**Kick-off: servo motor with brake for robot and machine axes**

Our drives division sells inverters and motors to machine builders. They need a synchronous servo motor for small robot and machine axes, with a resolver, because our inverters read one, and with a holding brake. We plan 10,000 a year. It is a middle-priced industrial product: cost matters, but a stopped machine costs the customer more.

**Performance**
- 2.3 Nm continuously at 4,050 rpm and 9.5 Nm peak, from an inverter that gives 320 V and 10 A peak.
- The rotor must survive 7,000 rpm.
- Cogging at most 0.05 Nm peak to peak, since some axes creep.
- Rotor inertia with brake at most 3 kg cm².
- With its 24 V supply off, the brake holds 5 Nm on a hot motor.
- Belt pull of 600 N at the middle of the shaft end, for 20,000 hours at rated speed.

**Interfaces**
- Flange FF100: spigot 80 j6, 3 mm high, and four 7 mm holes on a 100 mm circle. M6 cap screws go in from behind the flange.
- Plain shaft end 14 k6 x 30 with an M5 centre thread.
- M23 cables, one for power and brake, one for resolver and winding temperature. Each outlet turns by hand through at least 180 degrees.

**Room and mass**
- Motors sit side by side on 100 mm centres, with their outlets facing along the shaft.
- At most 230 mm behind the flange face with the outlets in any position, and 100 mm above the shaft's axis.
- At most 6 kg, since the motor often rides on the axis before it.

**Environment and service**
- IP54, 40 °C air, no fan, bolted to a metal machine frame.
- Connectors, brake and resolver can be replaced without cutting a lead.

Processes and suppliers are open.

# The design

**Where the length goes**

The flange fixes the front, the room fixes the rest. Behind the flange I need a bearing, the active core, a brake, a second bearing and a resolver, all inside 230 mm. Lengths below run backward from the flange face.

A distributed winding would run smoothly, but its coil heads want about 20 mm at each end. Coils wound round single teeth need 8 in front and 12.5 behind, with resin and the board that links them. The difference is about 20 mm, and it would push the signal outlet, as it swings past the rear, from 209 to almost the full 230. So I take twelve wound teeth and eight poles. The core runs from 43 to 88, the brake to 140, the rear bearing from 143 to 154, the resolver from 162 to 187, and the cover ends at 203.

**Torque from 320 V**

Each phase has four coils of 88 turns in series. With about 0.47 mWb per pole, 1,000 rpm gives 4.44 × 66.7 Hz × 352 × 0.84 × 0.47 mWb = 41 V per phase, or 71 V between leads. At 4,050 rpm that is 288 V, which leaves 32 V for the winding's own drop. It also means about 1.2 Nm per ampere: 1.9 A for 2.3 Nm, rated 2.3 A to cover iron loss, friction and hot magnets, and 7.9 A for 9.5 Nm before saturation, against 10 A available. The 0.5 mm wire has about 3.8 ohms a phase, so copper loss is 3 × 3.8 × 2.3² = 60 W cold, or 86 W with the copper at 130 °C. That must leave through housing and flange, so the coil heads are potted against the housing.

A tooth 6.6 wide in a 45 mm stack carries about 1.4 T. How do I get the copper in? A one-piece core needs a free lane of about 3 mm for the winding needle, in a slot only 6 mm wide at its inner end. Separate teeth wind easily, but then twelve pieces decide the roundness of a 0.6 mm air gap. I split the core the other way. The teeth form one star, joined at the bore by bridges 0.6 thick; wound bobbins slide on from outside, and a yoke ring is pressed over the tooth ends. The bridges leak some flux, which I accept.

The rotor carries sixteen neodymium magnets, 3.4 thick, in two rows. Twelve teeth and eight poles cog every 15 degrees, so the rear row is turned by 7.5. At 7,000 rpm a 7.1 g magnet pulls with 0.0071 × 0.020 × 733² = 76 N, or 0.25 MPa over its face. In a glass bandage 0.3 thick that makes 0.25 × 21.6 / 0.3 = 18 MPa, so the glue isn't left to hold alone.

**Which bearing holds the shaft**

The belt pull acts 37 mm in front of the front bearing's middle, and the bearings stand 126.5 apart. The front one sees 600 × 163.5 / 126.5 = 775 N, the rear one 175 N. A 6204, rated at 12.8 to 13.5 kN depending on its maker, reaches 18,500 to 22,000 hours at 4,050 rpm, which leaves no margin. A 6304 at 15.9 kN reaches about 35,000. It goes in front, with its own rubber seals closing the shaft passage.

Fixing the shaft at the front is usual, but the brake's air gap is only 0.3, and the frame's length errors would land in it. I fix the rear bearing, a 6202 right behind the brake. The brake's hub and its pilot both end on that bearing's front face, ground as a pair, so no frame length enters the gap. The front outer ring floats in a seat 0.03 larger and is pushed forward by a 100 N wave washer. It has 0.6 to its circlip, of which tolerances take about 0.3. When everything warms by 80 degrees, the frame grows 126.5 × 11e-6 × 80 = 0.11 more than the shaft, and the washer takes that up. An O-ring in the seat stops the ring from creeping.

The shaft is C45. Under belt pull and torque its weakest place is the 13.6 mm grinding relief behind the shaft end: 9 Nm of bending makes 36 MPa and 9.5 Nm of torque 19 MPa, together 49 MPa before any notch factor. Even a factor of 3 gives only 147 MPa, against about 250 that C45 endures in rotating bending.

**A frame in three lengths**

One deep cast pot would save a joint. But the winding is potted in the housing, and in a pot its rear end with the leads would lie behind the wall that carries brake and bearing, out of reach. Instead an extruded 6063 housing with no draft sits between two shields, and four M5 tie screws reach from the rear face into the front shield with 12 mm of thread. The shields' shoulders round those screws are thick, so I pour them in A356 in gravity dies and machine seats and registers. The thin cover is pressure die cast.

The housing is shrunk on the yoke with 0.1. Aluminium outgrows steel by 11e-6 × 80 per degree, so the grip is gone about 114 degrees above room temperature. A 3 mm pin therefore keys the yoke: 9.5 Nm at 40 mm is 237 N, or 34 MPa in shear.

The body is a cross in section, because the mounting screws need its valleys. A 10 mm screw head clears the rib by 0.7 at the flange, too little for a normal washer. The wider rear shield starts at 83, which leaves 75 mm for the screw and a short key.

Three stamping dies make the star, yoke and rotor sheets, 900,000 of each a year. The strip comes with bonding varnish, so stacks are baked and need no rivets. Bobbins and lead duct are PPS, for the winding's heat.

**Leads past a spinning brake**

The phase and sensor leads must get from the stator to the connectors over the brake's armature. Loose, they would sooner or later touch it. A stiff duct, potted into the stator, holds them 1.6 or more above it and carries their sockets through a window in the rear shield's inner wall. Brake and resolver have sockets of their own, and each connector comes with leads and plugs. One silicon sensor and two thermistors in series use just two signal pins. The earth lead has its own screw in the rear shield.

**Putting it together**

Stator, housing and front shield become one unit, the rotor with brake and rear bearing another. The magnets pull hard, so a mandrel on the shaft end guides the rotor in the front bearing before they reach the bore. Then come rear shield, tie screws, brake screws, bearing plate, resolver, connectors, plugs, guard and cover. For service, the cover comes off by four screws and two pry notches. Connectors and resolver follow from there; the brake needs the rear shield and rear bearing off.

**Check against the brief**

- 2.3 Nm at 4,050 rpm, 9.5 Nm peak: current suffices on paper, 7.9 of 10 A. Whether 32 V covers the winding's drop must be worked out with its inductance; if not, the coils need fewer turns. Heating in 40 °C air and saturation to be tested.
- 7,000 rpm: bandage at 18 MPa; spin test to be done.
- Cogging: estimated at 0.02 Nm, to be tested. The skew hardly helps ripple under load, estimated at 0.28 Nm.
- Inertia: estimated at 2.5 kg cm², to be tested; about two fifths is the brake's.
- Brake: rated 8 Nm, estimated at 6 hot; to be tested.
- 600 N for 20,000 hours: met by bearing rating, 35,000, and by the shaft, 147 of about 250 MPa; grease life to be tested.
- Flange holes, shaft end and M23 cables: met, with four 7 mm holes on 100, a spigot 3 high, 14 k6 (+0.001 to +0.012) x 30 with M5, and two M23 connectors.
- Spigot 80 j6: met, with limits of -0.007 and +0.012. The lathe alone would need -0.009, 0.002 too loose for j6, so every spigot is gauged and those outside are scrapped, which costs time and a few shields.
- Outlets: met, 240 degrees each against 180, but the signal outlet must be swung aside before the power outlet makes its full turn.
- Width 89 of 100, height above the axis 87.5 of 100, length 203, or 209 as the signal outlet swings past the rear, of 230: met.
- Mass: met, 5.1 kg of 6.
- IP54: to be tested. The bearing's seal is the only one on the shaft.
- Service without cutting leads: met, by plugs and one screwed earth terminal.
- Cost: not costed.

Two more weak spots. The resolver's stator turns only a little between its clamps, so the magnets must be clocked to the shaft's keyways. And the connector pad's four M4 corner threads, for a terminal box, have only 1 mm of wall at the rear; before release the pad must widen there, or the threads must go.

design.py (build123d, millimetres) builds the pieces and their assembly, and ends with product, the parts list, where each made piece names the folder of its shop programs. Its other words: bodies: what moves as one, the first standing still; joins: how the copies of a body hold; joints: a tree, each at 0 in the pose drawn; after: joints that move first; holds_by: the pair that keeps a setting, or hand, or load; cables: drawn only; order: each copy with the way it comes from, and how far; show: about six seconds of the product at work; stands: false if it is held, hung or bolted down; mounted: what a wall, door or bench holds; part_of: the larger machine; yearly: how many are made in a year; spec: the ratings, loads, sizes and flows of such a product; drives: what moves each axis; tools: tool points with their payload; tolerances: datums, sizes and fits that matter, by piece. Part 1 of 3:

FILE: design.py
"""Permanent magnet servo motor: 89 mm flange, 2.3 N m at 4050 rpm, resolver, holding brake.

Pieces are built on the motor's axis: z runs backward from the flange face, y is up, +x is the signal side.
"""

import math
from functools import cache

from build123d import *


# ---- Stations along the axis
FRONT_SEAM = 46
REAR_SEAM = 83
COLLAR_END = 96
PAD_FRONT = 133
REAR_FACE = 183
BODY_LENGTH = 203

# ---- Flange FF100 and shaft end 14 k6 x 30, IEC 60072
FLANGE_W = 89
FLANGE_T = 8
FLANGE_CORNER_D = 120
FLANGE_EDGE_R = 1.5
BOLT_CIRCLE = 100
BOLT_HOLE = 7
SPIGOT_D = 80
SPIGOT_LIMITS = (-0.007, 0.012)  # j6; the lathe strays 0.002 past the loose side, so every spigot is gauged
SPIGOT_H = 3
TOOL_CIRCLE = 65  # four M3 holes for the bearing press
TOOL_THREAD = 3
TOOL_DEPTH = 6
SHAFT_END_D = 14
SHAFT_END_LIMITS = (0.001, 0.012)  # k6
SHAFT_END_L = 30
CENTRE_THREAD = 5  # DIN 332 centre hole
CENTRE_MOUTH = 8.1
CENTRE_DEPTH = 12.5
AXIS_HEIGHT = FLANGE_W / 2

# ---- The body's cross section
BODY_W = 88
RIB_W = 58.5
LOBE_D = 99.5
SHOULDER_R = 6
VALLEY_R = 5
GROOVE_AT = (19.5, 22.5)
GROOVE_W = 2
GROOVE_DEPTH = 0.5
LABEL_W, LABEL_L, LABEL_T = 32, 65, 0.1

# ---- Casting and machining
DRAFT = 0.6  # on the shields' outsides
STOCK = 1  # on the gravity die cast shields and the sawn housing
COVER_STOCK = 0.5  # on the pressure die cast cover
EDGE = 0.5  # lead-in chamfer
RING_LEAD_L = 1.2  # the mouth of a bore that an O-ring enters, at 20 degrees
RING_LEAD = RING_LEAD_L * math.tan(math.radians(20))
EDGE_BREAK = 0.3  # round the flange and the pad, where hands go
CLEARANCE = 0.04  # registers, off the diameter

# ---- Housing and its joints
SLEEVE_D = 84
SLEEVE_FRONT, SLEEVE_REAR = 35, 102
SLEEVE_CLEARANCE = 0.14  # turned before the shrink fit, which takes up 0.09 of it
SLEEVE_STEP_D = 79  # stops the stator
STEP_RELIEF = (80.3, 1.5)  # diameter, width: the yoke's sharp edge seats flat
PROFILE_BORE = 78
HOUSING_RING = (82, 1)  # O-ring, bore x cord
HOUSING_RING_AT = (FRONT_SEAM - 4.5, REAR_SEAM + 4.5)
HOUSING_GROOVE = (82.36, 1.5)  # root, width
TIE_X, TIE_Y = 39, 24
TIE_THREAD, TIE_LENGTH, TIE_HOLE = 5, 150, 5.3
TIE_DEPTH = 13.5
TIE_WASHER = (5.3, 9, 1)
TIE_PLACES = [(sx * TIE_X, sy * TIE_Y) for sx, sy in ((1, 1), (-1, 1), (-1, -1), (1, -1))]
PIN_PLACE = (TIE_Y, -TIE_X)  # clocks each shield
PIN_D, PIN_L, PIN_WALL = 3, 10, 0.6
PIN_HOLE_DEPTH = 6

# ---- Bearings: the 6202 beside the brake is fixed; the 6304 floats, and a wave washer pushes it forward
FRONT_BEARING = dict(bore=20, outside=52, width=15, corner=1.1, lands=(28.4, 42.6), balls=7, ball=9.5)
FRONT_BEARING_Z = 14.5
FRONT_BEARING_END = FRONT_BEARING_Z + FRONT_BEARING["width"]
FRONT_PLAY = 0.03  # the outer ring slides in its seat, cold or hot
FLOAT = 0.6  # from the outer ring to the bore circlip; the frame's lengths stray by 0.3, and heat adds 0.1
CLIP_PLAY = 0.05  # between a circlip and the flank that it bears on
CREEP_RING = (52, 1.5)  # keeps the outer ring from turning, and seals its seat
CREEP_GROOVE = (54.6, 2)  # root, width
CREEP_RING_AT = (FRONT_BEARING_Z + FRONT_BEARING_END) / 2
WAVE = dict(od=51.6, bore=43.5, t=0.6, high=2.4, free=4.8)
WAVE_SHIM = (42, 51.8, 0.5)  # keeps the waves off the aluminium
FRONT_SEAT_END = FRONT_BEARING_END + WAVE["high"] + WAVE_SHIM[2]
FRONT_SHOULDER_D = 44
FRONT_HUB_END = 34.2
FRONT_HUB_D = 61
FRONT_WALL_Z = 3  # floor of the pockets
FRONT_RIBS, FRONT_RIB_W = 8, 3.5
BORE_CLIP = dict(t=2, lug=6.7, b=4.7, hole=2.5, groove=55, slot=2.15, gap=7.6)  # DIN 472
BORE_CLIP_Z = FRONT_BEARING_Z - FLOAT - BORE_CLIP["t"]
BORE_CLIP_GAP_AT = 122
FRONT_CLIP = dict(t=1.2, lug=4, b=2.6, hole=2, wide=4, groove=19, slot=1.3, gap=3.6)  # DIN 471
REAR_BEARING = dict(bore=15, outside=35, width=11, corner=0.6, lands=(21.7, 29.4), balls=8, ball=6)
REAR_BEARING_Z = 143
REAR_BEARING_END = REAR_BEARING_Z + REAR_BEARING["width"]
REAR_PLAY = 0.02  # a push fit; the bearing plate clamps the ring against the brake's pilot
PLATE_D, PLATE_BORE, PLATE_T = 48.4, 30, 2
PLATE_NIP = 0.2  # the outer ring stands this far out of its hub
PLATE_SCREWS, PLATE_CIRCLE, PLATE_THREAD, PLATE_HOLE, PLATE_DEPTH = 3, 41, 3, 3.2, 7
REAR_HUB_END = REAR_BEARING_END - PLATE_NIP

# ---- Rear shield
REAR_W = 89
REAR_RIB_W = 63.5
REAR_LOBE_D = 101.5
REAR_DIAGONAL = 95  # across the filled valleys
COLLAR_STEP = 0.6
RISER_W = 59.5
RISER_R = 2
PAD_W = 74
PAD_TOP = 47
PAD_EAR = (41.5, 38.5)  # underside at the edge and at the root
PAD_EDGE_R = 1.2
PAD_HOLES = [(sx * 33.5, z) for sx in (1, -1) for z in (PAD_FRONT + 4, REAR_FACE - 4)]  # M4, for a terminal box
PAD_THREAD = 4
PARTING_Z = PAD_FRONT + 1.5
BRAKE_ROOM_D = (82, 79)
REAR_ROOM_D = (77.6, 78.8)
WALL_Z = (140, 145)  # the inner wall
SPOT_FACE_D, BRAKE_SCREW_Z = 9, WALL_Z[1] - 0.5
WINDOW_R, WINDOW_W = 35.2, 7  # ways through the inner wall
DUCT_WINDOW_ARC, BRAKE_WINDOW_ARC = 56, 8
EARTH_R, EARTH_ANGLE, EARTH_Z = 33.8, 184, 152
EARTH_FACE_L = 3  # the bare seat runs on under the terminal's shank
EARTH_THREAD, EARTH_DEPTH = 4, 7.5

# ---- Rear cover
COVER_REGISTER_D = 80
COVER_SPIGOT_L = 6
COVER_CLEARANCE = 0.12  # off the spigot; the O-ring centres it
COVER_FLANGE_D, COVER_FLANGE_T = 81, 3.5
COVER_DOME_D, COVER_WALL = 78.5, 2.5
COVER_MOUTH_D = 74
COVER_SCREW_CIRCLE, COVER_THREAD, COVER_DEPTH = 87, 4, 8
COVER_EAR_R = 3.6
COVER_RING = (77, 1.5)
COVER_GROOVE = (77.7, 2.1)
COVER_RING_AT = REAR_FACE - 2.8
PRY_REACH, PRY_LUG_W = 43.5, 14  # a lug on each side, with a notch for a screwdriver
PRY_NOTCH = (9, 1.5, 3)  # wide, deep, corner
PRY_ROOT = 40.6

# ---- Stator: twelve teeth, 88 turns of 0.5 mm wire on each
TEETH = 12
SHEET = 0.5
STACK_L = 45
STACK_Z = 43
SHEETS = round(STACK_L / SHEET)
STACK_MID = STACK_Z + STACK_L / 2
STATOR_D, STATOR_BORE = 80, 45
SHRINK = 0.1  # housing on the yoke; it grips up to 130 C, and the stator pin keys the yoke at any heat
TOOTH_W = 6.6
TOOTH_ROOT, TOOTH_END = 24.3, 37
TOOTH_PRESS = 0.02
SHOE = (22.6, 4.9)
YOKE_IN = 35.75
STATOR_PIN = (3, 5)  # pressed through the housing's underside into a notch of the yoke
STATOR_PIN_PRESS, STATOR_PIN_SUNK = 0.02, 0.1
STATOR_PIN_Z = (FRONT_SEAM + REAR_SEAM) / 2
YOKE_NOTCHES, YOKE_NOTCH_W, YOKE_NOTCH_DEPTH = 6, STATOR_PIN[0] + 0.1, 1.2
BOBBIN_X = (TOOTH_ROOT, YOKE_IN - 0.25)
BOBBIN_FLANGE_T = 1
BOBBIN_FLANGE_W = (12.7, 18)
BOBBIN_L = STACK_L + 14
BOBBIN_R = 0.5  # inside corners, half a wall
BOBBIN_BORE = (TOOTH_W + 0.2, STACK_L + 2 * BOBBIN_R, BOBBIN_R)  # wide, long, corner: the rounds lie beyond the tooth's sharp edges
BOBBIN_BARREL = (TOOTH_W + 2, STACK_L + 3.2, 1.5)  # wide, long, corner
GATE_W, GATE_STUB, STUB_PLAY = 2, 0.5, 0.1  # the most that the gate leaves on the outer flange's front end; the resin is poured round it
COIL_BUILD = (1.9, 4.45)
WIRE_D = 0.5
POST_R, POST_D, POST_L, POST_DEPTH = 37, 1, 7, 3  # two pins in each bobbin take the wire's ends and place the board
POST_ANGLE = 90 / TEETH  # to each side of a tooth
POST_PRESS = 0.01
LEDGE = (3.7, 12.6, 4)  # carries the pins: deep, wide, long
BOARD_Z, BOARD_T = STACK_Z + STACK_L + 8.5, 1.6
BOARD_D, BOARD_BORE = 79, 47
BOARD_HOLE = 1.3
SENSOR_R, SENSOR_ANGLES = 31, (-15, 15, 45)
SENSOR_D, SENSOR_Z, SENSOR_L = 2.4, BOARD_Z - 5.5, 5.7
SENSOR_HOLE = 2.6
SENSOR_RUN_Z = BOARD_Z + BOARD_T + 1.2  # their leads lie over the board, in the resin
POTTING_BORE, POTTING_END = 46, 100.5
POTTING_BOSS = (60, 79.6, 105.5, 52)  # round the duct's foot: inside, outside, end, arc

# ---- Lead duct and inner plugs
PHASE_LEAD_D, BRAKE_LEAD_D, SIGNAL_LEAD_D = 1.6, 1.2, 0.8
LEAD_R = 35  # the duct and the sockets pass between the brake and the shield at this height
SOCKET_MOUTH_Z, SOCKET_L, SOCKET_DEPTH, SOCKET_WALL = 163, 14, 6, 0.6
PLUG_GRIP, PLUG_PLAY, PLUG_BARB = 7, 0.1, 0.35
PHASE_PLUG = dict(poles=3, rows=1, pitch=3, w=9.4, h=3.8)
BRAKE_PLUG = dict(poles=2, rows=1, pitch=3, w=6.4, h=3.8)
SENSOR_PLUG = dict(poles=2, rows=1, pitch=2, w=5.4, h=3.8)
RESOLVER_PLUG = dict(poles=3, rows=2, pitch=2, w=7.4, h=5.8)
DUCT_T, DUCT_WALL = PHASE_PLUG["h"], 1
DUCT_W = PHASE_PLUG["w"] + SENSOR_PLUG["w"] + 3 * DUCT_WALL
DUCT_Z = (101.5, SOCKET_MOUTH_Z - 3)
DUCT_BEND_Z = (104, 134)  # the grooves draw together between these
PHASE_SOCKET_X = DUCT_WALL + (PHASE_PLUG["w"] - DUCT_W) / 2
SENSOR_SOCKET_X = (DUCT_W - SENSOR_PLUG["w"]) / 2 - DUCT_WALL
TERMINAL_PITCH = 9.4
TERMINAL_PLACES = [(side * TERMINAL_PITCH, LEAD_R) for side in (1, -1, 0)]  # U, V, W
PHASE_LANES = [(x, PHASE_SOCKET_X + x / TERMINAL_PITCH * PHASE_PLUG["pitch"]) for x, _ in TERMINAL_PLACES]  # x at the board and at the socket
SENSOR_LANE = (TERMINAL_PITCH + 2.9, SENSOR_SOCKET_X)
LANE_W, SENSOR_LANE_MOUTH = 1.8, 3.2
DUCT_FOOT_X = (-TERMINAL_PITCH - LANE_W, SENSOR_LANE[0] + LANE_W)

# ---- Rotor: eight poles
POLES = 8
CORE_FLAT = 18.2
CORE_RIB_R = 20.3
CORE_BORE = 22
CORE_BORE_LIMITS = (-0.03, 0.03)
CORE_HOLES = (POLES, 29, 4)  # count, circle, diameter; they lower the inertia
MAGNET_W, MAGNET_D, MAGNET_L, MAGNETS_IN_ROW = 14, 43.2, 22.2, 2
MAGNET_PITCH = STACK_L / MAGNETS_IN_ROW
SKEW = 360 / math.lcm(TEETH, POLES) / MAGNETS_IN_ROW  # the rear half of the rotor is turned by half a cogging period
CORE_SHEETS = SHEETS // MAGNETS_IN_ROW  # in each half
BANDAGE_T = 0.3
DISC_D, DISC_T = 42, 3
KNURL = 0.1  # its crests over the bores of core and discs; the aluminium discs stay tight on a hot rotor

# ---- Brake, 8 N m, 24 V
BRAKE_D, BRAKE_L, BRAKE_BORE = 65, 27, 30
BRAKE_Z = WALL_Z[0] - BRAKE_L
BRAKE_GAP = 0.3
BRAKE_CIRCLE, BRAKE_THREAD, BRAKE_HOLE = 68, 4, 4.5
BRAKE_EAR_R, BRAKE_EAR_T = 4, 6
BRAKE_SEAT_D = 77
BRAKE_OUTLET = (207, 124)  # angle, and z where the arm with its socket starts
# Pilot and hub end in one plane, on the two rings of the fixed bearing. The brake's maker grinds them as a pair, which sets the gap.
HUB_Z, HUB_L, HUB_D, HUB_BORE = 102.5, 20, 28, 18
HUB_SLEEVE_D, HUB_NOSE = 23, (20.5, 1.5)
HUB_FLANGE = (56, 4)
ARMATURE_BORE, ARMATURE_SPRING_T = 36, 1
BRAKE_KEY = dict(w=6, long=14, in_shaft=3.5, in_hub=2.8, shaft=HUB_BORE, z=HUB_Z + HUB_L / 2)  # DIN 6885

# ---- Resolver, size 21
RESOLVER_Z, RESOLVER_L = 162, 25
RESOLVER_D, RESOLVER_FLANGE_T, RESOLVER_BODY_D = 52.4, 4, 48
RESOLVER_BORE, RESOLVER_ROTOR_D, RESOLVER_SHAFT = 33.6, 33, 12
RESOLVER_SOCKET = (0, 29, 176)  # angle, radius and z of its mouth
RESOLVER_BOW = 10  # its leads stand this far behind their plug
RESOLVER_KEY = dict(w=4, long=10, in_shaft=2.5, in_hub=1.8, shaft=RESOLVER_SHAFT, z=RESOLVER_Z + RESOLVER_L / 2)  # DIN 6885
SPACER_D, SPACER_BORE, SPACER_EDGE = 20, RESOLVER_SHAFT + 0.05, 0.3
SPACER_L = RESOLVER_Z - REAR_BEARING_END
SEAT_TOP = RESOLVER_Z + RESOLVER_FLANGE_T - 0.3  # the clamps stand on their heels here
SEAT_D = (49.4, 57.5)
CLAMP_R, CLAMP_ANGLES, CLAMP_THREAD, CLAMP_DEPTH = 29, (30, 150, 270), 3, 9
CLAMP = dict(hole=3.2, d=9, t=2, heel=2)
NUT = (10, 1, 16, 8.4)  # thread, pitch, across flats, high
NUT_COLLAR = (15, 3)  # round its nylon insert
GUARD_Z, GUARD_WALL = 181, 1.5
GUARD_END = BODY_LENGTH - COVER_WALL - 0.5  # the cover keeps it on
GUARD_NOSE_D = 30
GUARD_PRESS = 0.08

# ---- Shaft
SEAT_FIT = 0.01  # k5 to m5
SHAFT_COLLAR_D = 27
CORE_SEAT = (STACK_Z - DISC_T, STACK_Z + STACK_L + DISC_T)
SHAFT_NECK_D = 21.8
THREAD_Z = RESOLVER_Z + RESOLVER_L - 3
THREAD_RELIEF = (8.4, 2.5)
SHAFT_TAIL = 199.5

# ---- M23 x 1 angled receptacles
CONNECTOR_X = 17.5
POWER_Z, SIGNAL_Z = 151.5, 169
POWER_AT, SIGNAL_AT = (-CONNECTOR_X, POWER_Z), (CONNECTOR_X, SIGNAL_Z)
WIRE_HOLE = 16
BUSH_L, BUSH_WALL, BUSH_FLANGE = 14.5, 1.2, (18.5, 1)  # lines the hole, and stands out past its edge
GASKET_T, GASKET_FREE = 0.5, 0.6  # squeezed by a sixth
FOOT_W, FOOT_T, FOOT_H = 27.5, 3, 10
FOOT_PITCH, FOOT_THREAD, FOOT_DEPTH = 22, 3, 5.3
SWIVEL_D = 19
ELBOW_AXIS = 26  # above the foot's underside
ELBOW_D, COLLAR_D, ELBOW_FLAT = 25, 26, 12.6
ELBOW_BORE = 17.5
ELBOW_FRONT = 20
SPINE_W, SPINE_TOP, SPINE_END = 10.5, 14, 14
SPINE_BEND_R = 9
SPINE_NOTCH = (2.4, 0.6, 2.4)  # wide, deep, long
POWER_MOUTH, SIGNAL_MOUTH = (21.5, 41.5), (20.3, 39)  # diameter, reach
POWER_BORE, SIGNAL_BORE = 20, 18.5
PLUG_THREAD = 23
INSERT_BACK = 14
# Radius and angle by pin number. Seen from the mouth, the power pins count clockwise and the signal pins anticlockwise
POWER_PINS = {**{pin: (6.2, 180 + 72 * k) for k, pin in enumerate((1, 2, 4, 5, 6))}, "earth": (0, 0)}
POWER_CONTACTS = list(POWER_PINS.values())
SIGNAL_PLACES = [(5.7, 50 - 40 * k) for k in range(9)] + [(2.3, 30 - 120 * k) for k in range(3)]
SIGNAL_EMPTY = (3, 8, 9, 10)
SIGNAL_PINS = {pin: place for pin, place in enumerate(SIGNAL_PLACES, 1) if pin not in SIGNAL_EMPTY}
SIGNAL_CONTACTS = list(SIGNAL_PINS.values())
POWER_PIN_D, SIGNAL_PIN_D = 2, 1
CONTACT_TAIL = 2
EARTH_SPRING = dict(w=1.5, t=0.5, angle=216, z=-17)  # from the earth pin to the shell
SIGNAL_SEAL_CORD, SIGNAL_SEAL_SEAT = 1.5, SIGNAL_BORE - 2.6

LOW = (Align.CENTER, Align.CENTER, Align.MIN)
HIGH = (Align.CENTER, Align.CENTER, Align.MAX)
TAP_DRILL = {3: 2.5, 4: 3.3, 5: 4.2}
TAP_PITCH = {3: 0.5, 4: 0.7, 5: 0.8}
DRILL_POINT = 140


def polar(radius, angle):
    return radius * math.cos(math.radians(angle)), radius * math.sin(math.radians(angle))


def ring_of(diameter, count, start=45):
    return [polar(diameter / 2, start + 360 / count * k) for k in range(count)]


def half_section(points, rounds=()):
    """A section (radius, z) to revolve about z; rounds: (index of a point, radius)."""
    with BuildSketch(Plane.XZ) as section:
        with BuildLine():
            Polyline(*points, close=True)
        make_face()
        for index, radius in rounds:
            fillet(section.vertices().sort_by_distance((*points[index], 0))[0], radius)
    return section.sketch


def drill_depth(thread, depth):
    """The full diameter of a tap drill goes 1.6 pitches past the thread."""
    return round(depth + 1.6 * TAP_PITCH[thread], 1)


def drill_tip(diameter):
    return diameter / 2 / math.tan(math.radians(DRILL_POINT / 2))


@cache
def blind_hole(diameter, depth, thread=False):
    """A drilled or tapped hole with a chamfered mouth, from z = 0 down."""
    core = TAP_DRILL[diameter] if thread else diameter
    bottom = drill_depth(diameter, depth) if thread else depth
    r = diameter / 2
    wall = [(r, -depth), (core / 2, -depth), (core / 2, -bottom)] if thread else [(r, -depth)]
    with BuildPart() as hole:
        revolve(half_section([(0, 0), (r + 0.3, 0), (r, -0.3), *wall, (0, -bottom - drill_tip(core))]), Axis.Z)
    return hole.part


def facing_front(z):
    return Plane((0, 0, z), x_dir=(1, 0, 0), z_dir=(0, 0, -1))


def places(plane, points):
    """Places on a plane square to the axis, given by their x and y in the motor."""
    return [Location(Plane((x, y, plane.origin.Z), x_dir=(1, 0, 0), z_dir=plane.z_dir)) for x, y in points]


def on_pad(x, z, lift=0):
    return Location(Plane((x, PAD_TOP + lift, z), x_dir=(1, 0, 0), z_dir=(0, 1, 0)))


def foot_screws(x, z):
    return [(x + sx * FOOT_PITCH / 2, z + sz * FOOT_PITCH / 2) for sx, sz in ((1, 1), (-1, 1), (-1, -1), (1, -1))]


def on_circle(vertices, diameter):
    return [v for v in vertices if abs(math.hypot(v.X, v.Y) - diameter / 2) < 0.01]


def drafted(outline, length, angle=DRAFT):
    """An outline drawn out along z, narrowing by the draft angle."""
    base = Plane((0, 0, outline.vertices()[0].Z), z_dir=(0, 0, math.copysign(1, length)))
    with BuildPart() as prism:
        extrude(outline, abs(length), dir=base.z_dir)
        draft(prism.faces().sort_by(Axis.Z)[1:-1], base, angle)
    return prism.part


def cross_outline(z, grow=0):
    """Four flat ribs with round shoulders; the valleys between them clear the mounting bolts."""
    width, rib, lobe = BODY_W + 2 * grow, RIB_W + 2 * grow, LOBE_D + 2 * grow
    with BuildSketch(Plane.XY.offset(z)) as outline:
        Rectangle(width, rib)
        Rectangle(rib, width)
        Circle(lobe / 2, mode=Mode.INTERSECT)
        fillet(on_circle(outline.vertices(), rib * math.sqrt(2)), VALLEY_R - grow)
        fillet(on_circle(outline.vertices(), lobe), SHOULDER_R + grow)
    return outline.sketch


# ---------------------------------------------------------------- Shields, housing, cover

FRONT_BORE = FRONT_BEARING["outside"] + FRONT_PLAY
REAR_BORE = REAR_BEARING["outside"] + REAR_PLAY
BORE_GROOVE_Z = BORE_CLIP_Z - CLIP_PLAY
FRONT_REGISTER_Z = SLEEVE_FRONT - 0.5
FRONT_ROOM_D = SLEEVE_D - 4.5 * STOCK
PLATE_PLACES = ring_of(PLATE_CIRCLE, PLATE_SCREWS, 90)


@cache
def front_shield_casting():
    """The die parts at the flange face. Stock lies on the faces, the spigot and the bores."""
    grow = (FLANGE_W - BODY_W) / 2
    taper = math.degrees(math.atan(grow / FRONT_SEAM))
    lean = grow / FRONT_SEAM
    with BuildPart() as shield:
        with BuildSketch(Plane.XY.offset(-STOCK)):
            Rectangle(FLANGE_W + 2 * STOCK * lean, FLANGE_W + 2 * STOCK * lean)
            Rectangle(FLANGE_CORNER_D, FLANGE_CORNER_D, rotation=45, mode=Mode.INTERSECT)
        extrude(amount=FLANGE_T + STOCK, taper=taper)
        fillet(shield.faces().sort_by(Axis.Z)[-1].edges(), FLANGE_EDGE_R)
        add(drafted(cross_outline(-STOCK, grow + STOCK * lean), FRONT_SEAM + 2 * STOCK, taper))
        with PolarLocations(0, 4):
            add(front_grooves(FLANGE_W / 2 - FLANGE_T * lean), mode=Mode.SUBTRACT)
        spigot = SPIGOT_D / 2 + STOCK
        revolve(half_section([(0, -SPIGOT_H - STOCK), (spigot, -SPIGOT_H - STOCK), (spigot + 0.15, -STOCK), (spigot + 2, -STOCK), (spigot + 2, 0), (0, 0)], rounds=[(2, 1.5)]), Axis.Z)
        # Bearing bore from the front, stator room from the rear
        bore, hole, room = FRONT_BORE / 2 - STOCK, FRONT_SHOULDER_D / 2 - STOCK, FRONT_ROOM_D / 2
        revolve(half_section([
            (0, -SPIGOT_H - STOCK), (bore - 0.05, -SPIGOT_H - STOCK), (bore - 1.3, FRONT_SEAT_END - STOCK), (hole, FRONT_SEAT_END - STOCK),
            (hole - 0.2, FRONT_HUB_END), (room, FRONT_HUB_END), (room + 0.45, FRONT_SEAM + STOCK), (0, FRONT_SEAM + STOCK),
        ], rounds=[(2, 0.8), (5, 0.8)]), Axis.Z, mode=Mode.SUBTRACT)
        with PolarLocations(0, FRONT_RIBS):
            add(front_pocket(), mode=Mode.SUBTRACT)
    return shield.part


def front_grooves(top):
    """The grooves of one rib. They deepen toward the rear, which gives their flanks draft."""
    floor, flank, fall = 1.2, (GROOVE_DEPTH + 0.6) * math.tan(math.radians(30)), 0.02
    with BuildPart() as grooves:
        with BuildSketch(Plane.XY.offset(FLANGE_T)):
            with Locations(*[(side * x, top - GROOVE_DEPTH) for x in GROOVE_AT for side in (1, -1)]):
                Polygon((-floor / 2, 0), (floor / 2, 0), (floor / 2 + flank, GROOVE_DEPTH + 0.6), (-floor / 2 - flank, GROOVE_DEPTH + 0.6), align=None)
        extrude(amount=FRONT_SEAM, dir=(0, -fall, 1))
    return grooves.part


def front_pocket():
    """The room between two ribs of the bearing hub"""
    with BuildPart() as pocket:
        with BuildSketch(Plane.XY.offset(FRONT_HUB_END)) as mouth:
            Circle(FRONT_ROOM_D / 2 - 0.9)
            Circle(FRONT_HUB_D / 2, mode=Mode.SUBTRACT)
            Polygon((0, 0), (SLEEVE_D, 0), polar(SLEEVE_D, 360 / FRONT_RIBS), align=None, mode=Mode.INTERSECT)
            for angle in (0, 360 / FRONT_RIBS):
                Rectangle(2 * SLEEVE_D, FRONT_RIB_W, rotation=angle, mode=Mode.SUBTRACT)
            fillet(mouth.vertices(), 3)
        extrude(amount=FRONT_WALL_Z - FRONT_HUB_END, taper=1.8)
        fillet(pocket.faces().sort_by(Axis.Z)[0].edges(), 1.2)
    return pocket.part


def register_section(face, end, diameter):
    """What a boring tool takes for a register that starts at a face, with its lead-in."""
    way = 1 if face > end else -1
    r = diameter / 2
    return [(0, end), (r, end), (r, face - way * RING_LEAD_L), (r + RING_LEAD, face), (FLANGE_W, face), (FLANGE_W, face + way * 2), (0, face + way * 2)]


@cache
def make_front_shield():
    bore, spigot = FRONT_BORE / 2, SPIGOT_D / 2
    groove, slot, slot_end = BORE_CLIP["groove"] / 2, BORE_GROOVE_Z, BORE_GROOVE_Z + BORE_CLIP["slot"]
    with BuildPart() as shield:
        add(front_shield_casting())
        revolve(half_section([
            (0, -SPIGOT_H - 2), (FLANGE_W, -SPIGOT_H - 2), (FLANGE_W, 0), (spigot, 0), (spigot, -SPIGOT_H + EDGE), (spigot - EDGE, -SPIGOT_H),
            (bore + 0.7, -SPIGOT_H), (bore, -SPIGOT_H + 0.7), (bore, slot), (groove, slot), (groove, slot_end), (bore, slot_end),
            (bore, FRONT_SEAT_END), (FRONT_SHOULDER_D / 2, FRONT_SEAT_END), (FRONT_SHOULDER_D / 2, FRONT_HUB_END + 1), (0, FRONT_HUB_END + 1),
        ]), Axis.Z, mode=Mode.SUBTRACT)
        with Locations((0, 0, CREEP_RING_AT)):
            Cylinder(CREEP_GROOVE[0] / 2, CREEP_GROOVE[1], mode=Mode.SUBTRACT)
        revolve(half_section(register_section(FRONT_SEAM, FRONT_REGISTER_Z, SLEEVE_D)), Axis.Z, mode=Mode.SUBTRACT)
        with Locations(*places(facing_front(0), ring_of(BOLT_CIRCLE, 4))):
            CounterSinkHole(BOLT_HOLE / 2, BOLT_HOLE / 2 + EDGE, FLANGE_T + 1, 90)
        with Locations(*places(facing_front(-SPIGOT_H), ring_of(TOOL_CIRCLE, 4))):
            add(blind_hole(TOOL_THREAD, TOOL_DEPTH, True), mode=Mode.SUBTRACT)
        with Locations(*[(x, y, FRONT_SEAM) for x, y in TIE_PLACES]):
            add(blind_hole(TIE_THREAD, TIE_DEPTH, True), mode=Mode.SUBTRACT)
        with Locations((*PIN_PLACE, FRONT_SEAM)):
            add(blind_hole(PIN_D, PIN_L / 2), mode=Mode.SUBTRACT)
    return shield.part


def housing_profile(z=0):
    """The extruded section."""
    with BuildSketch(Plane.XY.offset(z)) as profile:
        add(cross_outline(0))
        with PolarLocations(0, 4):
            with Locations(*[(side * x, BODY_W / 2) for x in GROOVE_AT for side in (1, -1)]):
                RectangleRounded(GROOVE_W, 2 * GROOVE_DEPTH + 0.2, 0.4, mode=Mode.SUBTRACT)
        Circle(PROFILE_BORE / 2, mode=Mode.SUBTRACT)
    return profile.sketch


def sleeve_section(end, seam, ring_at):
    """What is turned off round one sleeve, with its O-ring groove and a 20 degree lead-in"""
    way = 1 if seam > end else -1
    r, root, half = (SLEEVE_D - SLEEVE_CLEARANCE) / 2, HOUSING_GROOVE[0] / 2, way * HOUSING_GROOVE[1] / 2
    return [(r - 0.4, end), (r, end + way * 1.1), (r, ring_at - half), (root, ring_at - half), (root, ring_at + half), (r, ring_at + half), (r, seam), (FLANGE_W, seam), (FLANGE_W, end)]


@cache
def make_housing():
    bore, step = STATOR_D / 2, SLEEVE_STEP_D / 2
    with BuildPart() as housing:
        extrude(housing_profile(SLEEVE_FRONT), SLEEVE_REAR - SLEEVE_FRONT)
        revolve(half_section(sleeve_section(SLEEVE_FRONT, FRONT_SEAM, HOUSING_RING_AT[0])), Axis.Z, mode=Mode.SUBTRACT)
        revolve(half_section(sleeve_section(SLEEVE_REAR, REAR_SEAM, HOUSING_RING_AT[1])), Axis.Z, mode=Mode.SUBTRACT)
        revolve(half_section([(0, SLEEVE_FRONT), (step, SLEEVE_FRONT), (step, STACK_Z), (bore, STACK_Z), (bore, SLEEVE_REAR - EDGE), (bore + EDGE, SLEEVE_REAR), (0, SLEEVE_REAR)]), Axis.Z, mode=Mode.SUBTRACT)
        with Locations((0, 0, STACK_Z)):
            Cylinder(STEP_RELIEF[0] / 2, STEP_RELIEF[1], align=LOW, mode=Mode.SUBTRACT)
        with Locations(*[(x, y, REAR_SEAM) for x, y in TIE_PLACES]):
            Cylinder(TIE_HOLE / 2, REAR_SEAM - FRONT_SEAM, align=HIGH, mode=Mode.SUBTRACT)
        with Locations(*places(facing_front(FRONT_SEAM), [PIN_PLACE]), (*PIN_PLACE, REAR_SEAM)):
            add(blind_hole(PIN_D + 0.1, PIN_HOLE_DEPTH), mode=Mode.SUBTRACT)
        with Locations(Plane((0, -BODY_W / 2, STATOR_PIN_Z), z_dir=(0, -1, 0))):
            CounterSinkHole((STATOR_PIN[0] - STATOR_PIN_PRESS) / 2, STATOR_PIN[0] / 2 + EDGE_BREAK, STATOR_PIN[1], 90)
    return housing.part


def rear_outline(step=0, pad=False):
    """The rear shield at its parting: the cross with filled valleys, and a square riser on top."""
    rib, lobe, fill = REAR_RIB_W - 2 * step, REAR_LOBE_D - step, (REAR_DIAGONAL / 2 - step) * math.sqrt(2)
    inner = RISER_W / 2 - 1
    with BuildSketch(Plane.XY.offset(PARTING_Z)) as outline:
        Rectangle(REAR_W, rib)
        Rectangle(rib, REAR_W / 2, align=(Align.CENTER, Align.MAX))
        Circle(lobe / 2, mode=Mode.INTERSECT)
        fillet(on_circle(outline.vertices(), lobe), SHOULDER_R - step)
        corner = [(fill - inner, inner), (inner, fill - inner), (-inner, fill - inner), (inner - fill, inner)]
        Polygon(*corner, *[(-x, -y) for x, y in corner], align=None)
        if pad:
            add(pad_outline())
        else:
            RectangleRounded(RISER_W, REAR_W / 2, RISER_R, align=(Align.CENTER, Align.MIN))
        fillet([v for v in outline.vertices() if abs(abs(v.X) + abs(v.Y) - fill) < 0.01], 1.2)
    return outline.sketch


def pad_outline():
    """The connector pad with its two ears; its top carries stock, and more for the draft."""
    edge, root, top = PAD_W / 2, RISER_W / 2, PAD_TOP + 1.6 * STOCK
    side = [(root, PAD_EAR[1] - 5), (root, PAD_EAR[1]), (edge, PAD_EAR[0]), (edge, top)]
    with BuildSketch() as pad:
        Polygon(*side, *[(-x, y) for x, y in reversed(side)], align=None)
        fillet([v for v in pad.vertices() if abs(v.X) > root + 1], PAD_EDGE_R)
    return pad.sketch


def front_core_section():
    """What the front die forms inside: the brake's room and the rear bearing's bore"""
    bore, floor, end = REAR_BORE / 2 - STOCK, WALL_Z[0] - STOCK, REAR_HUB_END + STOCK
    return half_section([
        (0, REAR_SEAM - STOCK), (BRAKE_ROOM_D[0] / 2, REAR_SEAM - STOCK), (BRAKE_ROOM_D[1] / 2, floor), (bore + 0.2, floor), (bore - 0.4, end), (0, end),
    ], rounds=[(2, 1)])


@cache
def rear_core():
    """What the rear die forms inside: the room round the bearing hub, the resolver's seat and their bosses"""
    wall, top, hub, end = WALL_Z[1], SEAT_TOP + STOCK, REAR_BORE / 2 + 2.8, REAR_HUB_END + STOCK
    inside, outside, ledge = SEAT_D[0] / 2 - STOCK / 2, SEAT_D[1] / 2, RESOLVER_D / 2 - STOCK
    with BuildPart() as core:
        revolve(half_section([
            (0, end), (hub, end), (hub + 0.3, wall), (inside - 0.5, wall), (inside + 0.1, RESOLVER_Z + STOCK), (ledge - 0.1, RESOLVER_Z + STOCK),
            (ledge + 0.1, top), (outside - 0.2, top), (outside + 0.4, wall), (REAR_ROOM_D[0] / 2, wall), (REAR_ROOM_D[1] / 2, REAR_FACE + STOCK), (0, REAR_FACE + STOCK),
        ], rounds=[(2, 1), (3, 1), (8, 1), (9, 1)]), Axis.Z)
        with BuildSketch(Plane.XY.offset(wall - 1)):
            with PolarLocations(inside - 2, PLATE_SCREWS, 90):
                Rectangle(7, 7)
        extrude(amount=end - wall + 1, taper=2, mode=Mode.SUBTRACT)
        for angle in CLAMP_ANGLES:
            with BuildSketch(Plane.XY.offset(wall - 1)):
                with Locations(polar(CLAMP_R + 0.6, angle)):
                    Circle(3.7)
            extrude(amount=top - wall + 1, taper=1.2, mode=Mode.SUBTRACT)
        with BuildSketch(Plane.XY.offset(wall - 1)):
            with Locations(polar(EARTH_R, EARTH_ANGLE)):
                RectangleRounded(15, 9, 1.5, rotation=EARTH_ANGLE)
        extrude(amount=EARTH_Z + STOCK - wall + 1, taper=2, mode=Mode.SUBTRACT)
        with BuildSketch(Plane.XY.offset(wall + 1)):
            for angle, arc in ((90, DUCT_WINDOW_ARC), (BRAKE_OUTLET[0], BRAKE_WINDOW_ARC)):
                SlotArc(Edge.make_circle(WINDOW_R, start_angle=angle - arc / 2, end_angle=angle + arc / 2), WINDOW_W)
        extrude(amount=WALL_Z[0] - STOCK - wall - 1, taper=2)
    return core.part


@cache
def rear_shield_blank():
    """The outside of the casting, drafted both ways from the pad's front edge."""
    with BuildPart() as lip:
        add(drafted(pad_outline().moved(Location((0, 0, PARTING_Z))), PAD_FRONT - PARTING_Z))
        fillet(lip.faces().sort_by(Axis.Z)[0].edges().filter_by(lambda e: e.center().Y > PAD_EAR[0] - 1), PAD_EDGE_R)
    with BuildPart() as blank:
        add(drafted(rear_outline(COLLAR_STEP), REAR_SEAM - STOCK - PARTING_Z))
        add(drafted(rear_outline(), COLLAR_END - PARTING_Z))
        add(drafted(rear_outline(pad=True), REAR_FACE + STOCK - PARTING_Z))
        add(lip.part)
    return blank.part


@cache
def rear_shield_casting():
    with BuildPart() as casting:
        add(rear_shield_blank())
        revolve(front_core_section(), Axis.Z, mode=Mode.SUBTRACT)
        add(rear_core(), mode=Mode.SUBTRACT)
    return casting.part


REAR_REGISTER_Z = SLEEVE_REAR + 0.5
COVER_REGISTER_Z = REAR_FACE - COVER_SPIGOT_L - 0.5
WIRE_HOLE_END = 28.5
EARTH_AT = polar(EARTH_R, EARTH_ANGLE)
EARTH_FACES = [EARTH_AT, tuple(a + b for a, b in zip(EARTH_AT, polar(EARTH_FACE_L, EARTH_ANGLE - 90)))]


@cache
def make_rear_shield():
    bore, seat, room = REAR_BORE / 2, RESOLVER_D / 2, SEAT_D[0] / 2
    with BuildPart() as shield:
        add(rear_shield_casting())
        revolve(half_section(register_section(REAR_SEAM, REAR_REGISTER_Z, SLEEVE_D)), Axis.Z, mode=Mode.SUBTRACT)
        revolve(half_section([
            (0, WALL_Z[0] - 2), (BRAKE_SEAT_D / 2, WALL_Z[0] - 2), (BRAKE_SEAT_D / 2, WALL_Z[0]), (bore + EDGE, WALL_Z[0]), (bore, WALL_Z[0] + EDGE), (bore, REAR_HUB_END), (0, REAR_HUB_END),
        ]), Axis.Z, mode=Mode.SUBTRACT)
        revolve(half_section(register_section(REAR_FACE, COVER_REGISTER_Z, COVER_REGISTER_D)), Axis.Z, mode=Mode.SUBTRACT)
        revolve(half_section([
            (0, REAR_HUB_END), (room, REAR_HUB_END), (room, RESOLVER_Z), (seat, RESOLVER_Z), (seat, SEAT_TOP - 0.3), (seat + 0.3, SEAT_TOP),
            (CLAMP_R + 5, SEAT_TOP), (CLAMP_R + 5, SEAT_TOP + 2), (0, SEAT_TOP + 2),
        ]), Axis.Z, mode=Mode.SUBTRACT)
        with Locations((0, PAD_TOP, PAD_FRONT - 1)):
            Box(PAD_W + 2, 3, REAR_FACE, align=(Align.CENTER, Align.MIN, Align.MIN), mode=Mode.SUBTRACT)
        with Locations(on_pad(*POWER_AT), on_pad(*SIGNAL_AT)):
            Cylinder(WIRE_HOLE / 2, PAD_TOP - WIRE_HOLE_END, align=HIGH, mode=Mode.SUBTRACT)
            Cylinder(BUSH_FLANGE[0] / 2, BUSH_FLANGE[1], align=HIGH, mode=Mode.SUBTRACT)
        with Locations(*[on_pad(*p) for p in foot_screws(*POWER_AT) + foot_screws(*SIGNAL_AT)]):
            add(blind_hole(FOOT_THREAD, FOOT_DEPTH, True), mode=Mode.SUBTRACT)
        with Locations(*[on_pad(*p) for p in PAD_HOLES]):
            CounterSinkHole(PAD_THREAD / 2, PAD_THREAD / 2 + 0.3, PAD_TOP - PAD_EAR[1], 90)
        with Locations(*[(x, y, REAR_FACE) for x, y in TIE_PLACES]):
            Cylinder(TIE_HOLE / 2, REAR_FACE - REAR_SEAM, align=HIGH, mode=Mode.SUBTRACT)
        with Locations(*places(facing_front(REAR_SEAM), [PIN_PLACE])):
            add(blind_hole(PIN_D, PIN_L / 2), mode=Mode.SUBTRACT)
        with Locations(*[(x, y, REAR_FACE) for x, y in ring_of(COVER_SCREW_CIRCLE, 4)]):
            add(blind_hole(COVER_THREAD, COVER_DEPTH, True), mode=Mode.SUBTRACT)
        with Locations(*[(*polar(CLAMP_R, a), SEAT_TOP) for a in CLAMP_ANGLES]):
            add(blind_hole(CLAMP_THREAD, CLAMP_DEPTH, True), mode=Mode.SUBTRACT)
        with Locations(*[(x, y, REAR_HUB_END) for x, y in PLATE_PLACES]):
            add(blind_hole(PLATE_THREAD, PLATE_DEPTH, True), mode=Mode.SUBTRACT)
        with Locations(*[(x, y, BRAKE_SCREW_Z) for x, y in ring_of(BRAKE_CIRCLE, 4)]):
            Cylinder(SPOT_FACE_D / 2, REAR_FACE - BRAKE_SCREW_Z, align=LOW, mode=Mode.SUBTRACT)
            Cylinder(BRAKE_HOLE / 2, BRAKE_SCREW_Z - WALL_Z[0] + STOCK, align=HIGH, mode=Mode.SUBTRACT)
        with Locations(*[(x, y, EARTH_Z) for x, y in EARTH_FACES]):
            Cylinder(SPOT_FACE_D / 2, REAR_FACE - EARTH_Z, align=LOW, mode=Mode.SUBTRACT)
        with Locations((*EARTH_AT, EARTH_Z)):
            add(blind_hole(EARTH_THREAD, EARTH_DEPTH, True), mode=Mode.SUBTRACT)
    return shield.part


COVER_MOUTH_Z = REAR_FACE - COVER_SPIGOT_L
COVER_EAR_Z = REAR_FACE + COVER_FLANGE_T


@cache
def rear_cover_casting():
    """A cup with four ears and two pry lugs. The die parts at the flange's front face"""
    spigot, dome, mouth = COVER_REGISTER_D / 2 + COVER_STOCK, COVER_DOME_D / 2, COVER_MOUTH_D / 2
    with BuildPart() as cover:
        with BuildSketch(Plane.XY.offset(REAR_FACE - COVER_STOCK), mode=Mode.PRIVATE) as flange:
            Circle(COVER_FLANGE_D / 2 + 0.1)
            for angle in (45, 135):
                SlotCenterToCenter(COVER_SCREW_CIRCLE, 2 * COVER_EAR_R + 0.4, rotation=angle)
            RectangleRounded(2 * PRY_REACH, PRY_LUG_W, 1)
            fillet(on_circle(flange.vertices(), COVER_FLANGE_D + 0.2), 1.5)
        add(drafted(flange.sketch, COVER_FLANGE_T + COVER_STOCK, 2.5))
        revolve(half_section([
            (0, COVER_MOUTH_Z - COVER_STOCK), (spigot - 0.2, COVER_MOUTH_Z - COVER_STOCK), (spigot, REAR_FACE - COVER_STOCK), (dome, REAR_FACE - COVER_STOCK),
            (dome, COVER_EAR_Z), (dome - 0.5, BODY_LENGTH), (0, BODY_LENGTH),
        ], rounds=[(5, 4)]), Axis.Z)
        revolve(half_section([(0, COVER_MOUTH_Z - COVER_STOCK), (mouth, COVER_MOUTH_Z - COVER_STOCK), (mouth - 0.9, BODY_LENGTH - COVER_WALL), (0, BODY_LENGTH - COVER_WALL)], rounds=[(2, 2)]), Axis.Z, mode=Mode.SUBTRACT)
    return cover.part


@cache
def make_rear_cover():
    r, root, half = (COVER_REGISTER_D - COVER_CLEARANCE) / 2, COVER_GROOVE[0] / 2, COVER_GROOVE[1] / 2
    with BuildPart() as cover:
        add(rear_cover_casting())
        revolve(half_section([
            (0, COVER_MOUTH_Z - 2), (0, COVER_MOUTH_Z), (r - 0.4, COVER_MOUTH_Z), (r, COVER_MOUTH_Z + 1.1), (r, COVER_RING_AT - half), (root, COVER_RING_AT - half),
            (root, COVER_RING_AT + half), (r, COVER_RING_AT + half), (r, REAR_FACE), (FLANGE_W, REAR_FACE), (FLANGE_W, COVER_MOUTH_Z - 2),
        ]), Axis.Z, mode=Mode.SUBTRACT)
        with Locations(*[(x, y, COVER_EAR_Z) for x, y in ring_of(COVER_SCREW_CIRCLE, 4)]):
            Cylinder((COVER_THREAD + 0.3) / 2, COVER_FLANGE_T, align=HIGH, mode=Mode.SUBTRACT)
        with BuildSketch(Plane.XY.offset(REAR_FACE)):
            with PolarLocations(PRY_ROOT, 2):
                RectangleRounded(PRY_LUG_W, PRY_NOTCH[0], PRY_NOTCH[2], align=(Align.MIN, Align.CENTER))
        extrude(amount=PRY_NOTCH[1], mode=Mode.SUBTRACT)
    return cover.part


def make_bearing_plate():
    """Clamps the fixed bearing's outer ring"""
    with BuildPart() as plate:
        with BuildSketch():
            Circle(PLATE_D / 2)
            Circle(PLATE_BORE / 2, mode=Mode.SUBTRACT)
            with Locations(*PLATE_PLACES):
                Circle(PLATE_HOLE / 2, mode=Mode.SUBTRACT)
        extrude(amount=PLATE_T)
    return plate.part


def make_lead_bush():
    """Its flange lies on z = 0, under the connector's gasket; the leads bend round its soft lip"""
    r, bore, flange = WIRE_HOLE / 2, WIRE_HOLE / 2 - BUSH_WALL, BUSH_FLANGE[0] / 2 - 0.05
    with BuildPart() as bush:
        revolve(half_section([(bore + 0.1, 0), (flange, 0), (flange, BUSH_FLANGE[1]), (r, BUSH_FLANGE[1]), (r - 0.15, BUSH_L), (bore - 0.05, BUSH_L)], rounds=[(4, 0.4), (5, 0.5)]), Axis.Z)
    return bush.part


def make_label():
    """Left blank. It follows the front shield's draft and runs on over the housing."""
    start, end = REAR_SEAM - 0.5 - LABEL_L, REAR_SEAM - 0.5
    rise = (FLANGE_W - BODY_W) / 2 * (1 - start / FRONT_SEAM)
    under = [(BODY_W / 2 + rise, start), (BODY_W / 2, FRONT_SEAM), (BODY_W / 2, end)]
    with BuildPart() as label:
        with BuildSketch(Plane.YZ):
            Polygon(*under, *[(y + LABEL_T, z) for y, z in reversed(under)], align=None)
        extrude(amount=LABEL_W / 2, both=True)
        fillet(label.edges().filter_by(Axis.Y).filter_by(lambda e: abs(e.center().Z - FRONT_SEAM) > 1), 1)
    return label.part


# ---------------------------------------------------------------- Stator

def turned_by(point, angle):
    c, s = polar(1, angle)
    return point[0] * c - point[1] * s, point[0] * s + point[1] * c


def all_teeth(half):
    """The corners of an outline that repeats at each tooth, from those on one side of the first."""
    one = [(x, -y) for x, y in reversed(half)] + half
    return [turned_by(p, 360 / TEETH * k) for k in range(TEETH) for p in one]


STAR_CORNERS = all_teeth([(TOOTH_END + TOOTH_PRESS, TOOTH_W / 2), (TOOTH_ROOT, TOOTH_W / 2), SHOE])
YOKE_CORNERS = all_teeth([(TOOTH_END, TOOTH_W / 2), (YOKE_IN, TOOTH_W / 2)])
YOKE_CORNERS = [p for k in range(TEETH) for p in YOKE_CORNERS[4 * k:4 * k + 4] + [polar(YOKE_IN / math.cos(math.pi / TEETH), 360 / TEETH * (k + 0.5))]]


def make_star_lamination():
    """Twelve teeth, held together by thin bridges between their shoes."""
    with BuildPart() as sheet:
        with BuildSketch():
            Polygon(*STAR_CORNERS, align=None)
            Circle(STATOR_BORE / 2, mode=Mode.SUBTRACT)
        extrude(amount=SHEET)
    return sheet.part


def make_yoke_lamination():
    with BuildPart() as sheet:
        with BuildSketch():
            Circle((STATOR_D + SHRINK) / 2)
            Polygon(*YOKE_CORNERS, align=None, mode=Mode.SUBTRACT)
            with PolarLocations(STATOR_D / 2, YOKE_NOTCHES, 30):
                RectangleRounded(2 * YOKE_NOTCH_DEPTH, YOKE_NOTCH_W, 0.25, mode=Mode.SUBTRACT)  # for stacking, and for the stator pin
        extrude(amount=SHEET)
    return sheet.part


WINDING_X = (BOBBIN_X[0] + BOBBIN_FLANGE_T, BOBBIN_X[1] - BOBBIN_FLANGE_T)

BOBBIN_FLANGES = [  # middle, width, rear end; the inner one carries the board
    (BOBBIN_X[0] + BOBBIN_FLANGE_T / 2, BOBBIN_FLANGE_W[0], BOARD_Z - STACK_MID),
    (BOBBIN_X[1] - BOBBIN_FLANGE_T / 2, BOBBIN_FLANGE_W[1], BOBBIN_L / 2),
]
LEDGE_X = WINDING_X[1] + 0.3
POSTS = [polar(POST_R, side * POST_ANGLE) for side in (-1, 1)]
POST_PLACES = [[turned_by(p, 360 / TEETH * k) for p in POSTS] for k in range(TEETH)]
POST_Z = STACK_MID + BOBBIN_L / 2 - POST_DEPTH
TAIL_X, WRAP_L = WINDING_X[1] - 0.9, 1.1


@cache
def bobbin_blank():
    """On a tooth along x, about the middle of the stack. The mould parts at y = 0."""
    with BuildPart() as bobbin:
        with BuildSketch(Plane.YZ.offset(BOBBIN_FLANGES[0][0])):
            RectangleRounded(*BOBBIN_BARREL)
        extrude(amount=BOBBIN_FLANGES[1][0] - BOBBIN_FLANGES[0][0])
        for middle, width, end in BOBBIN_FLANGES:
            with BuildSketch(Plane.XZ):
                with Locations((middle, -BOBBIN_L / 2)):
                    Rectangle(BOBBIN_FLANGE_T, end + BOBBIN_L / 2, align=(Align.CENTER, Align.MIN))
            extrude(amount=width / 2, both=True, taper=DRAFT)
            fillet(bobbin.edges(Select.NEW), BOBBIN_R)
        with BuildSketch(Plane.XZ):
            with Locations((LEDGE_X, BOBBIN_L / 2)):
                Rectangle(LEDGE[0], LEDGE[2], align=(Align.MIN, Align.MAX))
        extrude(amount=LEDGE[1] / 2, both=True, taper=DRAFT)
        fillet(bobbin.edges(Select.NEW).filter_by(lambda e: e.center().Z < BOBBIN_L / 2 - BOBBIN_R), BOBBIN_R)
    return bobbin.part


def ledge_cores():
    """The two pins' holes, and a pocket between them that keeps the walls even."""
    with BuildPart() as cores:
        with BuildSketch(Plane.XY.offset(BOBBIN_L / 2)):
            with Locations(*POSTS):
                Circle((POST_D - POST_PRESS) / 2)
            with Locations((POSTS[0][0], 0)):
                RectangleRounded(1.6, 6.4, 0.5)
        extrude(amount=-POST_DEPTH)
    return cores.part


def bobbin_bore():
    with BuildPart() as bore:
        with BuildSketch(Plane.YZ.offset(BOBBIN_X[0])):
            RectangleRounded(*BOBBIN_BORE)
        extrude(amount=BOBBIN_X[1] - BOBBIN_X[0], taper=-0.55)
    return bore.part


@cache
def make_bobbin():
    with BuildPart() as bobbin:
        add(bobbin_blank())
        add(bobbin_bore(), mode=Mode.SUBTRACT)
        add(ledge_cores(), mode=Mode.SUBTRACT)
    return bobbin.part


@cache
def winding():
    """The outside of a coil, which grows with the slot."""
    wide, long, corner = BOBBIN_BARREL
    with BuildPart() as coil:
        for x, build in zip(WINDING_X, COIL_BUILD):
            with BuildSketch(Plane.YZ.offset(x)):
                RectangleRounded(wide + 2 * build, long + 2 * build, corner + build)
        loft(ruled=True)
    return coil.part


def make_coil():
    """Each end of the wire runs over the outer flange, and is wrapped round a pin and soldered."""
    wrap = BOBBIN_L / 2 + 0.1
    with BuildPart() as coil:
        add(winding())
        for x, y in POSTS:
            with Locations((TAIL_X, y, wrap + WRAP_L - 0.2)):
                Box(WIRE_D, WIRE_D, COIL_BUILD[1], align=HIGH)
                Box(x - TAIL_X - (POST_D + WIRE_D) / 2, WIRE_D, WIRE_D, align=(Align.MIN, Align.CENTER, Align.MAX))
            with Locations((x, y, wrap)):
                add(make_ring(POST_D, POST_D + 2 * WIRE_D, WRAP_L))
        with BuildSketch(Plane.YZ.offset(BOBBIN_X[0])):
            RectangleRounded(*BOBBIN_BARREL)
        extrude(amount=BOBBIN_X[1] - BOBBIN_X[0], mode=Mode.SUBTRACT)
        fillet(coil.edges(Select.NEW).filter_by(Plane.YZ), BOBBIN_R)
    return coil.part


def make_coil_pin():
    """Its point finds the board's hole."""
    with BuildPart() as pin:
        Cylinder(POST_D / 2, POST_L, align=LOW)
        chamfer(pin.edges().filter_by(GeomType.CIRCLE), 0.35)
    return pin.part


def make_link_board():
    with BuildPart() as board:
        with BuildSketch():
            Circle(BOARD_D / 2)
            Circle(BOARD_BORE / 2, mode=Mode.SUBTRACT)
            with Locations(*[p for pair in POST_PLACES for p in pair], *TERMINAL_PLACES):
                Circle(BOARD_HOLE / 2, mode=Mode.SUBTRACT)
            with Locations(*[polar(SENSOR_R, a) for a in SENSOR_ANGLES]):
                Circle(SENSOR_HOLE / 2, mode=Mode.SUBTRACT)
        extrude(amount=BOARD_T)
    return board.part


def make_sensor():
    """A pill in its insulating sleeve."""
    with BuildPart() as sensor:
        Cylinder(SENSOR_D / 2, SENSOR_L, align=LOW)
        fillet(sensor.edges().sort_by(Axis.Z)[0], 0.8)
    return sensor.part


def duct_band(foot, neck, ends):
    """A strip along the duct, as (x, z): from between the two x of foot it swings over to between those of neck."""
    (start, end), third = DUCT_BEND_Z, (DUCT_BEND_Z[1] - DUCT_BEND_Z[0]) / 3
    with BuildSketch() as band:
        with BuildLine():
            for a, b in zip(foot, neck):
                Bezier((a, start), (a, start + third), (b, end - third), (b, end))
            Polyline((foot[0], start), (foot[0], ends[0]), (foot[1], ends[0]), (foot[1], start))
            Polyline((neck[0], end), (neck[0], ends[1]), (neck[1], ends[1]), (neck[1], end))
        make_face()
    return band.sketch


DUCT_Y = LEAD_R - DUCT_T / 2
SOCKET_Z = SOCKET_MOUTH_Z - SOCKET_L


@cache
def make_lead_duct():
    """Potted into the stator. The five leads lie pressed into its grooves, clear of the armature, and its fork carries their two sockets through the inner wall."""
    under, top = Plane.XZ.offset(-DUCT_Y), Plane.XZ.offset(-DUCT_Y - DUCT_T)
    with BuildPart() as duct:
        with BuildSketch(under):
            add(duct_band(DUCT_FOOT_X, (-DUCT_W / 2, DUCT_W / 2), DUCT_Z))
        extrude(amount=-DUCT_T)
        with BuildSketch(under):
            for x, plug in ((PHASE_SOCKET_X, PHASE_PLUG), (SENSOR_SOCKET_X, SENSOR_PLUG)):
                with Locations((x, SOCKET_Z)):
                    Rectangle(plug["w"], SOCKET_L, align=(Align.CENTER, Align.MIN))
        extrude(amount=-DUCT_T, taper=-DRAFT, mode=Mode.SUBTRACT)
        with BuildSketch(top):
            for lane in (*PHASE_LANES, SENSOR_LANE):
                add(duct_band(*[(x - LANE_W / 2, x + LANE_W / 2) for x in lane], (DUCT_Z[0] - 1, SOCKET_Z + 1)))
            x, half, mouth = SENSOR_SOCKET_X, LANE_W / 2, SENSOR_LANE_MOUTH / 2
            Polygon((x - half, SOCKET_Z - 8), (x + half, SOCKET_Z - 8), (x + mouth, SOCKET_Z), (x - mouth, SOCKET_Z), align=None)
        extrude(amount=(DUCT_T + LANE_W) / 2, mode=Mode.SUBTRACT)
    return duct.part


def sector(inside, outside, middle, arc, z):
    with BuildSketch(Plane.XY.offset(z)) as piece:
        Circle(outside / 2)
        Circle(inside / 2, mode=Mode.SUBTRACT)
        Polygon((0, 0), *[polar(outside, middle + side * arc / 2) for side in (-1, 0, 1)], align=None, mode=Mode.INTERSECT)
    return piece.sketch


def make_potting():
    """Resin round both coil heads, over the board and round the duct's foot."""
    bore, stack_end, board_top = POTTING_BORE / 2, STACK_Z + STACK_L, BOARD_Z + BOARD_T
    slot_in, slot_out = WINDING_X[0] + 1.2, WINDING_X[1] - 0.2
    inside, outside, boss_end, arc = POTTING_BOSS
    with BuildPart() as pole:
        add(winding())
        for middle, width, end in BOBBIN_FLANGES:
            with Locations((middle, 0, end)):
                Box(BOBBIN_FLANGE_T, width, end + BOBBIN_L / 2, align=HIGH)
        with Locations((BOBBIN_FLANGES[1][0], 0, -BOBBIN_L / 2)):
            Box(BOBBIN_FLANGE_T, GATE_W + 2 * STUB_PLAY, GATE_STUB + STUB_PLAY, align=HIGH)
        with Locations((BOBBIN_X[1], 0, BOBBIN_L / 2)):
            Box(2 * BOBBIN_R, LEDGE[1] + 2 * BOBBIN_R, LEDGE[2] + BOBBIN_R, align=HIGH)
        with Locations((TAIL_X - WIRE_D, 0, BOBBIN_L / 2 - LEDGE[2])):
            Box(LEDGE_X + LEDGE[0] - TAIL_X + WIRE_D, LEDGE[1], BOARD_Z - STACK_MID - BOBBIN_L / 2 + LEDGE[2], align=(Align.MIN, Align.CENTER, Align.MIN))
    with BuildPart() as potting:
        revolve(half_section([
            (bore, SLEEVE_FRONT), (SLEEVE_STEP_D / 2, SLEEVE_FRONT), (SLEEVE_STEP_D / 2, STACK_Z), (slot_out, STACK_Z), (slot_out, stack_end), (STATOR_D / 2, stack_end),
            (STATOR_D / 2, POTTING_END), (bore, POTTING_END), (bore, stack_end), (slot_in, stack_end), (slot_in, STACK_Z), (bore, STACK_Z),
        ]), Axis.Z)
        extrude(sector(inside, outside, 88, arc, POTTING_END), boss_end - POTTING_END, dir=(0, 0, 1))
        with Locations((0, 0, STACK_MID)), PolarLocations(0, TEETH):
            add(pole.part, mode=Mode.SUBTRACT)
        with Locations(*[(*polar(SENSOR_R, a), SENSOR_Z) for a in SENSOR_ANGLES]):
            add(make_sensor(), mode=Mode.SUBTRACT)
        with Locations((0, 0, BOARD_Z)):
            add(make_ring(BOARD_BORE, BOARD_D, BOARD_T), mode=Mode.SUBTRACT)
        with Locations(*[(x, y, board_top) for pair in POST_PLACES for x, y in pair]):
            Cylinder(POST_D / 2, POST_Z + POST_L - board_top, align=LOW, mode=Mode.SUBTRACT)
        with Locations(*[(x, y, board_top) for x, y in TERMINAL_PLACES]):
            Cylinder(LANE_W / 2, DUCT_Z[0] - board_top, align=LOW, mode=Mode.SUBTRACT)
        extrude(sector(2 * SENSOR_R - 7, 2 * SENSOR_R + 9.6, SENSOR_ANGLES[0] + 42, 90, board_top), POTTING_END - 0.5 - board_top, dir=(0, 0, 1), mode=Mode.SUBTRACT)
        with Locations((SENSOR_LANE[0], LEAD_R + LANE_W / 2, board_top)):
            Box(LANE_W + 0.4, 4, DUCT_Z[0] - board_top, align=(Align.CENTER, Align.MAX, Align.MIN), mode=Mode.SUBTRACT)
        with BuildSketch(Plane.XZ.offset(-DUCT_Y)):
            add(duct_band(DUCT_FOOT_X, (-DUCT_W / 2, DUCT_W / 2), DUCT_Z))
        extrude(amount=-DUCT_T, mode=Mode.SUBTRACT)
    return potting.part


# ---------------------------------------------------------------- Rotor

# The nut clamps resolver, spacer, inner ring and brake hub against the neck; the steps between them stop short of each part.
REAR_SEAT = (REAR_BEARING_Z - 2, REAR_BEARING_END - 0.5)
